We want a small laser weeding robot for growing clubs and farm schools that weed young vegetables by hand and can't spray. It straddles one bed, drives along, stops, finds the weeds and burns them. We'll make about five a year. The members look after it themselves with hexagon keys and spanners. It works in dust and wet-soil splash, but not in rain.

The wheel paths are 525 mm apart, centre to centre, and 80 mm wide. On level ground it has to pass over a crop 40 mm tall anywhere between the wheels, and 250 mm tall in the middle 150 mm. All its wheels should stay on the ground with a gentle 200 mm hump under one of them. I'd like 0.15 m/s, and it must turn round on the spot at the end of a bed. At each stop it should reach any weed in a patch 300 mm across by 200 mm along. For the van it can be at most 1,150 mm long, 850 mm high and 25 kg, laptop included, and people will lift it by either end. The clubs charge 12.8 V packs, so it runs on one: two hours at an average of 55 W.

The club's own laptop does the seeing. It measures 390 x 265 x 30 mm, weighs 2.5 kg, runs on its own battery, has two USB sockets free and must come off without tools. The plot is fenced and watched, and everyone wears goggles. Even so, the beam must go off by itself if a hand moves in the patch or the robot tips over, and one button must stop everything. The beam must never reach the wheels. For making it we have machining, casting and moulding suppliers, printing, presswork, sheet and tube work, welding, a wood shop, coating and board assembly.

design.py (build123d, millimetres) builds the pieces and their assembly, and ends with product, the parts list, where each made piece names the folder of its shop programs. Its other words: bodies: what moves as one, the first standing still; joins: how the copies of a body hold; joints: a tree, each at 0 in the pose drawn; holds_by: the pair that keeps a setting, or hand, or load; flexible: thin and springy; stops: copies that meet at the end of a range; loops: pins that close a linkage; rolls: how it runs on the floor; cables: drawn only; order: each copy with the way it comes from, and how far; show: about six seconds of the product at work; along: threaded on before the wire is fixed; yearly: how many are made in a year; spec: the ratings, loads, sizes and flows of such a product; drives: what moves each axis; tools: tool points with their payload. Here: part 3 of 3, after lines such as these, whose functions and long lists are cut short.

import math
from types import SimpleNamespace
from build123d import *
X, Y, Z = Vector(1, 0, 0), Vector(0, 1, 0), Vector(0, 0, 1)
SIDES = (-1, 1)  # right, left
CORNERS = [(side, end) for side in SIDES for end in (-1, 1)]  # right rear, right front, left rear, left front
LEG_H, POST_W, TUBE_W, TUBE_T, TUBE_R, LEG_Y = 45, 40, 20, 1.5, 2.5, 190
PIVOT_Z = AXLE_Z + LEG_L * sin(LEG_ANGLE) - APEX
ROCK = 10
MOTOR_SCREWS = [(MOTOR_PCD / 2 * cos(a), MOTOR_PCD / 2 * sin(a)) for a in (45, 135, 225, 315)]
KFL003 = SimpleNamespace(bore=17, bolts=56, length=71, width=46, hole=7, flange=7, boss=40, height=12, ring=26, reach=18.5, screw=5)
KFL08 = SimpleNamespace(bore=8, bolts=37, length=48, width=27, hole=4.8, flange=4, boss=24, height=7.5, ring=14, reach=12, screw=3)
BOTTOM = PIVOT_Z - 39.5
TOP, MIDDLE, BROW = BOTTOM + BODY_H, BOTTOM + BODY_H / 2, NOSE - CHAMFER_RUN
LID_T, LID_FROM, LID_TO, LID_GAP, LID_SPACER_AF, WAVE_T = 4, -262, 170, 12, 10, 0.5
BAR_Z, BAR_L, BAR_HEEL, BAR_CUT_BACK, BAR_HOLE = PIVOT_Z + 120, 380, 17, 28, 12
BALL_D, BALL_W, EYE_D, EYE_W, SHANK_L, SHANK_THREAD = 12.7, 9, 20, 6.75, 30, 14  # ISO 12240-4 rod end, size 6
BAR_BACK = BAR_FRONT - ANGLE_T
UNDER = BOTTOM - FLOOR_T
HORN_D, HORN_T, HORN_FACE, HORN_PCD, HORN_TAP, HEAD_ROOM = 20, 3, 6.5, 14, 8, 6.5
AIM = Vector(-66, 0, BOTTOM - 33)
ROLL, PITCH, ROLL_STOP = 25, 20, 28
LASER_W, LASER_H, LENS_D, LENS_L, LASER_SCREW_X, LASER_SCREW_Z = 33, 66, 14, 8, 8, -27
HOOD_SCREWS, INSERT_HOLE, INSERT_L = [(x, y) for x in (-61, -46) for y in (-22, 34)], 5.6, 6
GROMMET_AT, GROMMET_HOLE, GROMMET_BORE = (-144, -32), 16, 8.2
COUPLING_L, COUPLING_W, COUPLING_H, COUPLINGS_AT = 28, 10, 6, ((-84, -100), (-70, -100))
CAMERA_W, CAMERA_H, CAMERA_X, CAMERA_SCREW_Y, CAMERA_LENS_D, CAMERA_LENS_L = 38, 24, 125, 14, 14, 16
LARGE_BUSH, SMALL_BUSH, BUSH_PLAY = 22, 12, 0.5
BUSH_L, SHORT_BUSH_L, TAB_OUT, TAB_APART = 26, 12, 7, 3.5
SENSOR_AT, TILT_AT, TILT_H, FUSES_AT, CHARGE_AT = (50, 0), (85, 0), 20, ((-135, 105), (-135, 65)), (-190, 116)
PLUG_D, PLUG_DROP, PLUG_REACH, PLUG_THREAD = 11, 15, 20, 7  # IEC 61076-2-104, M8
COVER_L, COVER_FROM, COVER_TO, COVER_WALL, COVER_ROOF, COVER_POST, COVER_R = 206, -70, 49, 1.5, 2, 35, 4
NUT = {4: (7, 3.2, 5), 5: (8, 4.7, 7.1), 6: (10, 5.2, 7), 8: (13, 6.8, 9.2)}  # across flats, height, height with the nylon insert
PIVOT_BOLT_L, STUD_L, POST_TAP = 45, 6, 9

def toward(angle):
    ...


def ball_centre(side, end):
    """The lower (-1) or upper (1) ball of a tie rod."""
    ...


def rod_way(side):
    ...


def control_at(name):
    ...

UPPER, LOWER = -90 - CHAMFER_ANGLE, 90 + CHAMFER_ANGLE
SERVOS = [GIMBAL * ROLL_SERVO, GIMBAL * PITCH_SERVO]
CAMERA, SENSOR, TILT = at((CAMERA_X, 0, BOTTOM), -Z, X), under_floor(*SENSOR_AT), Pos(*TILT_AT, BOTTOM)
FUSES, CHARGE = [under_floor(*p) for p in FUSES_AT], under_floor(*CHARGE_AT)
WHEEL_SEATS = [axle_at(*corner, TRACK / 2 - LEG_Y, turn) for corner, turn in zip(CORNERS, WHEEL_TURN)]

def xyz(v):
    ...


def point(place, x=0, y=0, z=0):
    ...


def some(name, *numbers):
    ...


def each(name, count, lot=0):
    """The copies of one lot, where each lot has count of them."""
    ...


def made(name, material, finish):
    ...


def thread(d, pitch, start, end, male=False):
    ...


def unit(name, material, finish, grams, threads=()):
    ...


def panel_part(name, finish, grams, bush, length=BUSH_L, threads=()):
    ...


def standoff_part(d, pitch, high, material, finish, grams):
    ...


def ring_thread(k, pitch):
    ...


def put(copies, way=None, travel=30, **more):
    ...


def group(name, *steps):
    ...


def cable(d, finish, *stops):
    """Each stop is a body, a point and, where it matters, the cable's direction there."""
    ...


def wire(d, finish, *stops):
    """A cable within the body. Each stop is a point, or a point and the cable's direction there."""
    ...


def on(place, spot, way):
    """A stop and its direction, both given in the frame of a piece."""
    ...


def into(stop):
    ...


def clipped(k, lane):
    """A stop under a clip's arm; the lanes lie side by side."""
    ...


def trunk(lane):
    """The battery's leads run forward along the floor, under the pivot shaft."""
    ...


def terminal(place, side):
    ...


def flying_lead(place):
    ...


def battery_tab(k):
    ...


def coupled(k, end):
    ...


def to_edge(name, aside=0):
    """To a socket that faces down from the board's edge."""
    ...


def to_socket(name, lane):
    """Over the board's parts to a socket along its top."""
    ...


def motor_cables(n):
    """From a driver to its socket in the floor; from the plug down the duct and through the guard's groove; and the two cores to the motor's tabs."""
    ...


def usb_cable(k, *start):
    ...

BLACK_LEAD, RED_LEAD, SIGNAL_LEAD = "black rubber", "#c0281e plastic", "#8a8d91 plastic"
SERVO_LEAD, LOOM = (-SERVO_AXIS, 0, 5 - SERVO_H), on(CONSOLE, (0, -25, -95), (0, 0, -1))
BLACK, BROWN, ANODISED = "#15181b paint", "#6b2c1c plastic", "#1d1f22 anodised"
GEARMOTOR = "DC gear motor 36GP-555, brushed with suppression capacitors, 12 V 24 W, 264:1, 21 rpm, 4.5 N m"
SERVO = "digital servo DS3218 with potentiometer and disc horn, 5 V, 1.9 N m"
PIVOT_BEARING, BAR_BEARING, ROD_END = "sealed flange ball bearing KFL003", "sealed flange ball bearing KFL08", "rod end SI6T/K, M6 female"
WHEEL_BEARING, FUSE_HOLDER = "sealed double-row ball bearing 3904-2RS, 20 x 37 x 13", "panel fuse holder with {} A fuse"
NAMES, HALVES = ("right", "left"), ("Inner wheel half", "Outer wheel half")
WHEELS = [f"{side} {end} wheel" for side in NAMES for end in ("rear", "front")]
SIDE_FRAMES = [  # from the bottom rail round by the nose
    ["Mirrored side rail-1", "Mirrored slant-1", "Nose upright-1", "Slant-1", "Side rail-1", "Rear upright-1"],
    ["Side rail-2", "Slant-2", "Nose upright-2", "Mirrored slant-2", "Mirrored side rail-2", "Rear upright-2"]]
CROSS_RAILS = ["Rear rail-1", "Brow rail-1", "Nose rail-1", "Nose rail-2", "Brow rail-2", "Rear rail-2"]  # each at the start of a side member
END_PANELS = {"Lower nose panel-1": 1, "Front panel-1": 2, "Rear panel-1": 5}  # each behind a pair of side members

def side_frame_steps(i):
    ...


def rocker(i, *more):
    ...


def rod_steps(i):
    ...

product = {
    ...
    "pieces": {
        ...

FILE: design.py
        **made("Differential bar", "mild steel S235", "zinc steel"), **made("Bar pin", "free-cutting steel 11SMnPb30", "zinc steel"),
        **{k: v for name in ("Ball spacer", "Post bush", "Crush sleeve") for k, v in made(name, "stainless steel 303", "stainless steel").items()},
        **made("Tie rod", "stainless steel 304", "stainless steel"), **made("Wheel housing", "aluminium 6061-T6", ANODISED),
        **made("Pivot shaft", "stainless steel 304", "stainless steel"), **made("Shaft clamp", "aluminium 6061-T6", "aluminium"), **made("Hub", "brass C360", "brass"),
        **made("Battery pad", "foam", "black foam"), **made("Cover gasket", "foam", "black foam"), **made("Control board", "FR4", "green plastic"),
        "Gearmotor": unit(GEARMOTOR, "steel", "zinc steel", 460, [thread(3, 0.5, (x, y, 0), (x, y, -8)) for x, y in MOTOR_SCREWS]),
        "Gearmotor shaft": unit(GEARMOTOR, "steel", "steel", 20),
        "Wheel bearing": unit(WHEEL_BEARING, "steel", "steel", 35), "Wheel bearing ring": unit(WHEEL_BEARING, "steel", "steel", 20),
        "Hub circlip": {**unit("circlip DIN 471, 20 x 1.2", "spring steel", "blackened steel", 1), "flexible": True},
        "Housing circlip": {**unit("circlip DIN 472, 37 x 1.5", "spring steel", "blackened steel", 4), "flexible": True},
        "Servo": unit(SERVO, "aluminium", "#4a1612 paint", 60),
        "Servo horn": unit(SERVO, "aluminium", "aluminium", 5,
                           [thread(3, 0.5, (x, 0, HORN_FACE), (x, 0, HORN_FACE - deep)) for x, deep in ((-HORN_PCD / 2, HORN_T), (0, HORN_TAP), (HORN_PCD / 2, HORN_T))]),
        "Servo coupling": unit("locking coupling of a servo extension lead, 400 long, JR socket to JST XH plug", "PA6", "black plastic", 6),
        "Pivot bearing": unit(PIVOT_BEARING, "zinc", BLACK, 85), "Pivot bearing ring": unit(PIVOT_BEARING, "steel", "blackened steel", 35, ring_thread(KFL003, 0.8)),
        "Bar bearing": unit(BAR_BEARING, "zinc", BLACK, 22), "Bar bearing ring": unit(BAR_BEARING, "steel", "blackened steel", 8, ring_thread(KFL08, 0.5)),
        "Rod end": unit(ROD_END, "steel", "zinc steel", 22, [thread(6, 1, (SHANK_L, 0, 0), (SHANK_L - SHANK_THREAD, 0, 0))]), "Rod end ball": unit(ROD_END, "steel", "chrome", 5),
        "Laser module": unit("450 nm diode laser module with fan, 12 V 20 W, 5 W optical", "aluminium", ANODISED, 150,
                             [thread(3, 0.5, (end * LASER_SCREW_X, side * LASER_W / 2, LASER_SCREW_Z), (end * LASER_SCREW_X, side * (LASER_W / 2 - 7), LASER_SCREW_Z)) for side, end in CORNERS]),
        "Laptop": unit("15.6 inch laptop computer", "PC-ABS", "#1c1f24 plastic", 2500),
        "USB plug": unit("USB-A plug on its lead", "PVC", "#2a2d31 plastic", 10),
        "Laptop pad": unit("self-adhesive hook-and-loop pad 50 x 25", "PA6", "black plastic", 3),
        "Battery": unit("LiFePO4 battery 12.8 V 10 Ah, 20 A, with protection circuit and thermistor", "ABS", "black plastic", 1200),
        "Camera": unit("USB camera 1080p with a 100 x 68 degree lens, 5 V 1 W", "aluminium", ANODISED, 70, [thread(3, 0.5, (0, s * CAMERA_SCREW_Y, 0), (0, s * CAMERA_SCREW_Y, -6)) for s in SIDES]),
        "Motion sensor": panel_part("PIR motion sensor 12 V, 22 mm, 80 degrees, adjustable sensitivity, 0.5 s hold, relay contact closed while powered and calm", "white plastic", 15, LARGE_BUSH, SHORT_BUSH_L),
        "Tilt switch": panel_part("damped tip-over switch, opens beyond 25 degrees, 24 V 0.5 A", "black plastic", 15, SMALL_BUSH, SHORT_BUSH_L),
        "Stop button": panel_part("emergency stop button 22 mm, NC, IP65, 24 V 3 A", "#c0281e plastic", 45, LARGE_BUSH),
        "Start button": panel_part("push button 22 mm, NO, IP65, 24 V 3 A", "#2c7a3a plastic", 20, LARGE_BUSH),
        "Main switch": panel_part("latching switch 22 mm, IP65, 24 V 20 A", "stainless steel", 30, LARGE_BUSH),
        "Key switch": panel_part("key switch 22 mm, IP65, 24 V 3 A", "stainless steel", 35, LARGE_BUSH),
        "Warning lamp": panel_part("flashing LED lamp with buzzer, 22 mm, IP65, 12 V 0.3 W", "#e8a013 plastic", 20, LARGE_BUSH),
        "Fuse holder": panel_part(FUSE_HOLDER.format(20), "black plastic", 8, SMALL_BUSH), "Charging fuse holder": panel_part(FUSE_HOLDER.format(5), "black plastic", 8, SMALL_BUSH),
        "Charging socket": panel_part("charging socket GX12, 2 female contacts, 5 A", "chrome", 8, SMALL_BUSH), "Socket cap": unit("dust cap GX12", "rubber EPDM", "black rubber", 1),
        "Motor socket": panel_part("keyed panel socket M8, IP67, 4 A, with leads", "chrome", 8, SMALL_BUSH, SHORT_BUSH_L, [thread(8, 1, (0, 0, 2 + PLUG_THREAD), (0, 0, 2), male=True)]),
        "Motor plug": unit("keyed angled plug M8, IP67, 4 A, on its lead", "PVC", "black plastic", 8, [thread(8, 1, (0, 0, 2), (0, 0, 3 + PLUG_THREAD))]),
        "Large panel nut": unit("panel nut M22x1", "brass", "chrome", 5, [thread(LARGE_BUSH, 1, (0, 0, 0), (0, 0, 4))]),
        "Small panel nut": unit("panel nut M12x1", "brass", "chrome", 2, [thread(SMALL_BUSH, 1, (0, 0, 0), (0, 0, 3))]),
        "Cover post": standoff_part(4, 0.7, COVER_POST, "steel", "zinc steel", 10), "Lid spacer": standoff_part(5, 0.8, LID_GAP, "steel", "blackened steel", 7),
        "Hood insert": unit("heat-set insert M4 x 6, 6.3 over the knurl, for a 5.6 hole", "brass", "brass", 0.6, [thread(4, 0.7, (0, 0, 0), (0, 0, -INSERT_L))]),
        "Pivot bolt": unit("flanged button head screw ISO 7380-2 M5 x 45", "steel", "blackened steel", 8, [thread(5, 0.8, (0, 0, 0), (0, 0, -PIVOT_BOLT_L), male=True)]),
        "Pivot nut": unit("flanged nylon-insert nut DIN 6926 M5", "steel", "zinc steel", 2, [thread(5, 0.8, (0, 0, 0), (0, 0, NUT[5][2]))]),
        "Shaft plug": unit("recessed tube end plug for a 12 mm bore", "LDPE", "black plastic", 1),
        "Plate tape": unit("double-sided foam tape 25 x 0.8", "foam", "black foam", 2), "Duct tape": unit("double-sided foam tape 10 x 0.8", "foam", "black foam", 1),
        "Cable clip": unit("self-adhesive cable clip 20 x 16", "PA6", "black plastic", 1),
        "Grommet": unit("grommet for a 16 mm hole, 8 mm bore", "rubber EPDM", "black rubber", 1),
        "Cable tie": {**unit("cable tie 4 x 200", "PA6", "white plastic", 1), "flexible": True},
        "Buffer": {"bought": "FOOT 20x4"}, "Board standoff": {"bought": "STANDOFF M4x12"},
        "Rail nut": {"bought": "CLINCH M5"}, "Console nut": {"bought": "CLINCH M5"}, "Strap nut": {"bought": "CLINCH M4"},
        "Lid screw": {"bought": "ISO7380 M5x10"}, "Lid washer": {"bought": "DIN137 M5"}, "Bar bolt": {"bought": "ISO7380 M4x16"}, "Servo screw": {"bought": "TAPPING 2.9x9.5"},
        **{name: {"bought": f"{size} with thread lock"} for name, size in (
            ("Floor screw", "ISO7380 M5x8"), ("Console screw", "ISO7380 M5x8"), ("Clamp screw", "ISO7380 M5x10"), ("Pinch screw", "ISO4762 M5x50"), ("Strap screw", "ISO7380 M4x10"),
            ("Housing screw", "ISO4762 M4x10"), ("Motor screw", "ISO4762 M3x10"), ("Pivot set screw", "ISO4026 M5x5"), ("Hub set screw", "ISO4026 M6x6"), ("Bar set screw", "ISO4026 M3x3"))},
        # Screws beside plastics and boards are locked by a dry nylon patch, which attacks neither.
        **{name: {"bought": f"{size} with locking patch"} for name, size in (
            ("Hood screw", "ISO7380 M4x8"), ("Cover screw", "ISO7380 M4x8"), ("Camera screw", "ISO7380 M3x6"), ("Horn screw", "ISO7380 M3x6"), ("Cradle screw", "ISO7380 M3x6"),
            ("Shield screw", "ISO7380 M3x6"), ("Yoke screw", "ISO7380 M3x8"), ("Laser screw", "ISO7380 M3x12"), ("Foot bolt", "ISO7380 M4x30"), ("Panel screw", "ISO7045 M4x6"))},
        "Post bolt": {"bought": "ISO7380 M6x35", "finish": "blackened steel"}, "Rod bolt": {"bought": "ISO7380 M6x35"},
        "Bar nut": {"bought": "ISO10511 M4"}, "Rod nut": {"bought": "ISO7040 M6"}, "Rod locknut": {"bought": "ISO4032 M6"},
        "Wheel dowel": {"bought": "ISO2338 4x16"}, "Pin nut": {"bought": "ISO7040 M8"}, "Pin washer": {"bought": "ISO7089 M8"}, "Wheel nut": {"bought": "ISO4035 M12 with thread lock", "finish": "brass"},
    },

    "bodies": {
        "body": [],
        **{f"{name} rocker": [
            *[c for piece in ("Leg", "Stop peg", "Peg pad", "Duct tape", "Cable duct", "Crush sleeve", "Pivot bearing", "Pivot bolt", "Pivot nut", "Post bush",
                              "Foot plate", "Motor guard", "Wheel housing", "Wheel bearing", "Housing circlip", "Gearmotor") for c in each(piece, 2, i)],
            *[c for piece in ("Foot bolt", "Housing screw", "Motor screw") for c in each(piece, 8, i)],
            f"Post-{i + 1}", f"Post bolt-{i + 1}", f"Rod nut-{2 * i + 1}", f"Rod end ball-{2 * i + 1}", *each("Cable tie", i)] for i, name in enumerate(NAMES)},
        **{name: [f"{piece}-{n + 1}" for piece in ("Gearmotor shaft", "Hub", "Hub set screw", "Wheel bearing ring", "Hub circlip", *HALVES, "Wheel nut")] + each("Wheel dowel", 2, n)
           for n, name in enumerate(WHEELS)},
        "bar": ["Differential bar-1", *[c for piece in ("Bar bearing", "Bar bolt", "Bar nut", "Rod bolt") for c in each(piece, 2)],
                *some("Rod end ball", 2, 4), *some("Rod nut", 2, 4), *each("Ball spacer", 4)],
        **{f"{name} rod": [f"Tie rod-{i + 1}", *each("Rod end", 2, i), *each("Rod locknut", 2, i)] for i, name in enumerate(NAMES)},
        "yoke": ["Servo horn-1", "Horn screw-1", "Gimbal yoke-1", *each("Yoke screw", 2), "Servo-2", *each("Servo screw", 4, 1)],
        "laser": ["Servo horn-2", "Horn screw-2", "Laser cradle-1", "Laser module-1", *[c for piece in ("Cradle screw", "Beam shield", "Shield screw", "Laser screw") for c in each(piece, 2)]],
    },
    "joins": [
        # MIG seams; their beads are left off
        *[[frame[k - 1], frame[k], "weld"] for frame in SIDE_FRAMES for k in range(6)],
        *[[rail, frame[k], "weld"] for frame in SIDE_FRAMES for k, rail in enumerate(CROSS_RAILS)],
        *[["Rear strip-1", rail, "weld"] for rail in each("Rear rail", 2)],
        *[[f"Leg-{2 * i + 1}", other, "weld"] for i in range(2) for other in (f"Leg-{2 * i + 2}", f"Post-{i + 1}")],
        *[[f"Peg pad-{n}", f"{other}-{n}", "weld"] for n in range(1, 5) for other in ("Leg", "Stop peg")],
        *[[f"Foot plate-{n}", f"Leg-{n}", "weld"] for n in range(1, 5)],
        # Spot welds between the panels and the frame
        *[[f"Side panel-{i + 1}", member, "weld"] for i, frame in enumerate(SIDE_FRAMES) for member in frame],
        *[[panel, member, "weld"] for panel, k in END_PANELS.items() for member in (CROSS_RAILS[k], CROSS_RAILS[(k + 1) % 6], SIDE_FRAMES[0][k], SIDE_FRAMES[1][k])],
        # Self-clinching nuts
        *[[c, SIDE_FRAMES[lot % 2][4 * (lot // 2)], "press"] for lot in range(4) for c in each("Rail nut", 3, lot)],
        *[[c, frame[3], "press"] for i, frame in enumerate(SIDE_FRAMES) for c in each("Console nut", 2, i)],
        *[[f"Wheel bearing ring-{n}", f"Hub-{n}", "press"] for n in range(1, 5)],
        *[[c, host, "press"] for name, count, host in (("Board standoff", 4, "Board plate-1"), ("Strap nut", 2, "Battery strap-1"), ("Socket cap", 1, "Charging socket-1"),
                                                       ("Hood insert", 4, "Gimbal hood-1"), ("USB plug", 2, "Laptop-1"), ("Shaft plug", 2, "Pivot shaft-1")) for c in each(name, count)],
        *[[c, "Pivot shaft-1", "clamp"] for c in each("Shaft clamp", 2)],
        *[[*[f"{half}-{n}" for half in HALVES], "glue"] for n in range(1, 5)],
        ["Grommet-1", "Floor-1", "snap"], ["Cover gasket-1", "Board plate-1", "glue"],
        *[[c, frame[0], "glue"] for i, frame in enumerate(SIDE_FRAMES) for c in each("Buffer", 2, i)],
        *[[c, "Floor-1", "glue"] for c in each("Servo coupling", 2) + each("Cable clip", 3)], ["Cable clip-4", "Rear rail-2", "glue"],
        # Each pad is two halves, stuck to lid and laptop, which part by hand; it is drawn as one
        *[[c, host, "glue"] for c in each("Laptop pad", 4) for host in ("Lid-1", "Laptop-1")],
        *[[f"Duct tape-{n}", f"{host}-{n}", "glue"] for n in range(1, 5) for host in ("Leg", "Cable duct")],
        ["Plate tape-1", "Side panel-1", "glue"], ["Name plate-1", "Plate tape-1", "glue"], ["Battery pad-1", "Battery strap-1", "glue"], ["Cable tie-1", "Leg-4", "tie"],
    ],
    "joints": [
        *[{"name": f"{name} rocker", "type": "hinge", "on": "body", "moves": f"{name} rocker", "at": xyz((0, side * LEG_Y, PIVOT_Z)), "axis": [0, 1, 0],
           **({"range": [-ROCK, ROCK], "holds_by": "load"} if side < 0 else {})} for side, name in zip(SIDES, NAMES)],
        {"name": "differential", "type": "hinge", "on": "body", "moves": "bar", "at": xyz((BAR_BACK, 0, BAR_Z)), "axis": [1, 0, 0]},
        *[{"name": f"{name} rod", "type": "ball", "on": "bar", "moves": f"{name} rod", "at": xyz(ball_centre(side, 1)), "axis": xyz(rod_way(side))} for side, name in zip(SIDES, NAMES)],
        *[{"name": name, "type": "hinge", "on": f"{NAMES[n // 2]} rocker", "moves": name, "at": xyz(WHEEL_SEATS[n].position), "axis": [0, 1, 0]} for n, name in enumerate(WHEELS)],
        {"name": "laser roll", "type": "hinge", "on": "body", "moves": "yoke", "at": xyz(AIM), "axis": [1, 0, 0], "range": [-ROLL, ROLL]},
        {"name": "laser pitch", "type": "hinge", "on": "yoke", "moves": "laser", "at": xyz(AIM), "axis": [0, 1, 0], "range": [-PITCH, PITCH]},
    ],
    "loops": [{"between": [f"{name} rod", f"{name} rocker"], "type": "ball", "at": xyz(ball_centre(side, -1))} for side, name in zip(SIDES, NAMES)],
    # The left rocker meets its own buffers within a quarter of a degree. The bar has then turned 17 degrees, and the rod ends have tilted 9 of their 13.
    "stops": [{"joint": "right rocker", "at": ROCK, "between": ["Stop peg-1", "Buffer-1"]}, {"joint": "right rocker", "at": -ROCK, "between": ["Stop peg-2", "Buffer-2"]}],
    "rolls": {"along": [1, 0, 0], "wheels": [[name, *[f"{half}-{n + 1}" for half in HALVES]] for n, name in enumerate(WHEELS)]},
    "drives": [
        *[{"joint": name, "by": [f"Gearmotor-{n + 1}", f"Gearmotor shaft-{n + 1}"], "rated": 4.5, "peak": 8, "speed": 126} for n, name in enumerate(WHEELS)],
        *[{"joint": name, "by": [f"Servo-{n + 1}", f"Servo horn-{n + 1}"], "rated": 0.6, "peak": 1.9, "speed": 375} for n, name in enumerate(("laser roll", "laser pitch"))],
    ],
    "tools": [{"on": "Laser module-1", "at": xyz(AIM - Z * (LASER_H / 2 + LENS_L)), "payload_kg": 0}],
    # Rails
    #   12.8 V, 20 A: battery, the fuse beside it, main switch, the board's XT60 inlet. The charging socket has a 5 A fuse of its own.
    #   Control, 1 A fuse: stop button, tilt switch and start button in series pull in the main relay and its holding relay. After a stop, a fall or a loss
    #     of power nothing runs until start is pressed. The motion sensor and the Arduino Nano (9 V, 50 mA) hang on this rail too.
    #   12.8 V behind the main relay, 17 A at most: four DRV8874 drivers, one to each gearmotor, 2 A rated and held to 3.3 A (8 N m); the Nano reads each
    #     motor's current and stops on a stall. Behind a 5 A fuse: the laser (1.6 A) and the 5 V, 5 A converter for both servos (1.9 A each at stall).
    #   Laser relay: its coil is fed through the holding relay, the key and the motion sensor's contact, which opens on motion, without power and when unplugged.
    #     The same feed gates the laser's trigger. The warning lamp lies across the laser's supply, and the laser's fan is fed within the module.
    #   5 V from the laptop's USB: the camera and the Nano.
    # Signals from the Nano: direction and PWM to each driver, a pulse to each servo, and the laser's arming and trigger.
    # Leads of several cores are drawn as one cable, and without their plugs at the board
    "cables": [
        wire(3.5, RED_LEAD, battery_tab(0), (-150, 86, BOTTOM + 118), into(terminal(FUSES[0], 1))),
        wire(3.5, RED_LEAD, terminal(FUSES[0], -1), (Vector(-120, 104, BOTTOM + 46), X), *trunk(2), (172, 52, BOTTOM + 45), (178, 100, MIDDLE), into(terminal(control_at("main"), 1))),
        wire(3.5, RED_LEAD, terminal(control_at("main"), -1), (170, 50, MIDDLE), (135, -70, BOTTOM + 75), *to_edge("supply", -3.6)),
        wire(3.5, BLACK_LEAD, battery_tab(1), (-165, 30, BOTTOM + 130), (-112, 74, BOTTOM + 50), *trunk(-2), (Vector(160, 20, BOTTOM + 30), Vector(0, -1, 1)), (122, -70, BOTTOM + 62), *to_edge("supply", 3.6)),
        wire(2.6, RED_LEAD, battery_tab(0), (-150, 62, BOTTOM + 118), into(terminal(FUSES[1], 1))),
        wire(2.6, RED_LEAD, terminal(FUSES[1], -1), (-146, 90, BOTTOM + 62), (-172, 114, BOTTOM + 58), into(terminal(CHARGE, 1))),
        wire(2.6, BLACK_LEAD, battery_tab(1), (-203, 92, BOTTOM + 120), into(terminal(CHARGE, -1))),
        *[wire(1.6, SIGNAL_LEAD, terminal(control_at(name), s), LOOM) for name in ("key", "start", "stop", "lamp") for s in SIDES],
        wire(6, SIGNAL_LEAD, LOOM, (150, -55, BOTTOM + 105), (112, -88, BOTTOM + 72), *to_socket("console", -54)),
        wire(3, SIGNAL_LEAD, on(TILT, (0, 0, TILT_H), (0, 0, 1)), (80, -60, BOTTOM + 50), *to_socket("tilt", -34)),
        wire(3.5, SIGNAL_LEAD, flying_lead(SENSOR), (60, -60, BOTTOM + 50), *to_socket("sensor", -27)),
        *[lead for n in range(4) for lead in motor_cables(n)],
        # Each servo's own lead, 300 long, ends at its coupling on the floor.
        wire(2.5, BLACK_LEAD, on(SERVOS[0], SERVO_LEAD, (-1, 0, 0)), *[(Vector(*GROMMET_AT, z), Z) for z in (UNDER - 4, BOTTOM + 6)],
             (-115, -30, BOTTOM + 26), (-78, -38, BOTTOM + 10), clipped(2, -3.7), coupled(0, -1)),
        cable(2.5, BLACK_LEAD, ("yoke", point(SERVOS[1], *SERVO_LEAD), -Z), ("yoke", AIM + (10, 62, -20), X), ("yoke", AIM + (21, 60, -8), Z), ("yoke", AIM + (21, 54, 42), Z),
              ("body", (-48, 12, BOTTOM + 48)), ("body", (-64, -34, BOTTOM + 16)), ("body", *clipped(2, 0)), ("body", *coupled(1, -1))),
        *[wire(2.5, BLACK_LEAD, coupled(k, 1), (Vector(COUPLINGS_AT[k][0], -123, BOTTOM + 14), Z), (-52 + 8 * k, -118 + 8 * k, BOTTOM + 62), *to_socket(name, lane))
          for k, (name, lane) in enumerate((("roll servo", 22), ("pitch servo", 46)))],
        cable(3.5, BLACK_LEAD, ("laser", AIM + (13, -13, LASER_H / 2), Z), ("laser", AIM + (13, -13, LASER_H), Z), ("body", (-64, -22, BOTTOM + 58), (-1, -0.8, 0)), ("body", (-72, -36, BOTTOM + 28), (0.1, -0.3, -1)),
              *[("body", *stop) for stop in (clipped(2, 3.7), (Vector(-56, -86, BOTTOM + 22), Vector(0.5, -0.2, 1)), (Vector(10, -92, BOTTOM + 72), X), *to_socket("laser", -3))]),
        usb_cable(0, on(CAMERA, (0, 0, -CAMERA_H), (0, 0, -1)), (90, 50, TOP - 60)),
        usb_cable(1, *[into(stop) for stop in to_edge("usb")[::-1]], (-48, -78, BOTTOM + 95), (-80, -20, TOP - 90)),
    ],
    "order": [
        group("left side", *side_frame_steps(1)), *side_frame_steps(0),
        put(CROSS_RAILS, Y, 30), *[put(panel, Y, 320) for panel in END_PANELS], put("@left side", Y, 60), put("Rear strip-1", -X),
        put("Bar pin-1", -X), put("Pin washer-1", X), put("Pin nut-1", X), put(each("Buffer", 4), -Z, 10),
        *[put(f"Shaft clamp-{i + 1}", path=[[0, 0, 5], [0, -60 * s, 0], [0, 0, -100]]) for i, s in enumerate(SIDES)], put(each("Clamp screw", 2), -Z, 15),
        # The shaft is locked flush in the right rocker, which is pushed home on its spacer; only then are the clamps tightened.
        rocker(0, put("Pivot shaft-1", Y, 70), put(each("Pivot set screw", 2), -Z, 8), put("Shaft plug-1", -Y, 15), put("Pivot spacer-1", Y, 390)),
        put("@right rocker", -Y, 480), put(each("Pinch screw", 2), -Z, 55), put("Pivot spacer-2", Y, 70),
        rocker(1), put("@left rocker", Y, 110), put(each("Pivot set screw", 2, 1), -Z, 8), put("Shaft plug-2", Y, 15), put("Cable tie-1", in_place="tied"),
        group("bar", put("Differential bar-1"), put(["Bar bearing-1", "Bar bearing ring-1"], -X), put(["Bar bearing-2", "Bar bearing ring-2"], X),
              put(each("Bar bolt", 2), -X, 20), put(each("Bar nut", 2), X, 12)),
        put("@bar", -X, 60), put(each("Bar set screw", 2), -Z, 8), *rod_steps(0), *rod_steps(1),
        group("gimbal", put("Gimbal hood-1"), put(each("Hood insert", 4), Z, 10), put(["Servo-1", "Servo horn-1"], -X, 60), put(each("Servo screw", 4), -X, 40), put("Horn screw-1", X, 12),
              put("Gimbal yoke-1", X, 20), put(each("Yoke screw", 2), X, 12), put(["Servo-2", "Servo horn-2"], Y, 30), put(each("Servo screw", 4, 1), Y, 40), put("Horn screw-2", -Y, 12),
              put("Laser cradle-1", -Y, 5), put(each("Cradle screw", 2), -Y, 12), put("Laser module-1", X, 50),
              put("Beam shield-2", -Z), put(each("Laser screw", 2), Y, 15), put("Beam shield-1", -Z), put(each("Shield screw", 2), -Y, 10)),
        group("strap", put("Battery strap-1"), put(each("Strap nut", 2), Z, 5), put("Battery pad-1", -Z, 10)),
        group("floor", put("Floor-1"), put("Grommet-1", Z, 10), put(["Fuse holder-1", "Charging fuse holder-1", "Charging socket-1", *each("Motor socket", 4)], -Z, 40),
              put(each("Small panel nut", 7), Z, 40), put("Motion sensor-1", -Z, 30), put("Large panel nut-6", Z, 30),
              put("Tilt switch-1", Z, 20), put("Small panel nut-8", -Z, 15), put("Socket cap-1", -Z, 10),
              put("Camera-1", Z, 20), put(each("Camera screw", 2), -Z, 10), put("@gimbal", -Z, 30), put(each("Hood screw", 4), Z, 12),
              put(each("Cable clip", 3) + each("Servo coupling", 2), Z, 10), put("Battery tray-1", Z), put("Battery-1", Z), put("@strap", Z, 110), put(each("Strap screw", 2), -Z, 15)),
        put("@floor", -Z, 130), put(each("Floor screw", 6), -Z, 15), put(each("Motor plug", 4), -Z, 10),
        group("board", put("Board plate-1"), put(each("Board standoff", 4), -Y, 15), put("Cover gasket-1", Y, 15), put("Control board-1", Y, 10), put(each("Cover post", 4), Y, 10),
              put("Board cover-1", Y, 50), put(each("Cover screw", 4), Y, 10)),
        put("@board", path=[[0, 60, 0], [0, 0, 250]]), put(each("Panel screw", 4), -Y, 10),
        group("console", put("Console-1"), put(["Key switch-1", "Start button-1", "Stop button-1", "Warning lamp-1", "Main switch-1"], -toward(UPPER), 40), put(each("Large panel nut", 5), toward(UPPER), 40)),
        put("@console", -toward(UPPER), 50), put(each("Console screw", 4), -toward(UPPER), 12),
        put("Cable clip-4", Z, 10), put(each("Lid spacer", 6), Z, 10), put("Lid-1", Z),
        *[step for n in range(1, 7) for step in (group(f"lid screw {n}", put(f"Lid screw-{n}"), put(f"Lid washer-{n}", -Z, 12)), put(f"@lid screw {n}", Z, 15))],
        put(each("Laptop pad", 4), Z, 10), put("Laptop-1", Z), put(each("USB plug", 2), -X, 15), put("Plate tape-1", -Y, 10), put("Name plate-1", -Y, 10),
    ],
    "show": [
        {"move": {"roll": 200}, "seconds": 1.7},
        {"move": {"laser roll": 22, "laser pitch": -15}, "seconds": 0.7}, {"light": True, "seconds": 0.4},
        {"move": {"laser roll": -22, "laser pitch": 15}, "seconds": 0.7}, {"light": True, "seconds": 0.4},
        {"move": {"laser roll": 0, "laser pitch": 0, "roll": 370}, "seconds": 1.4},
        {"move": {"laser roll": 10, "laser pitch": 18}, "seconds": 0.7}, {"light": True, "seconds": 0.4},
        {"move": {"laser roll": 0, "laser pitch": 0, "roll": 480}, "seconds": 0.9},
    ],
    "spec": {"size": [1010, 580, 745], "grams": 20000, "volts": 12.8, "watts": 55, "run_hours": 2, "use": "vehicle, outdoor"},
}
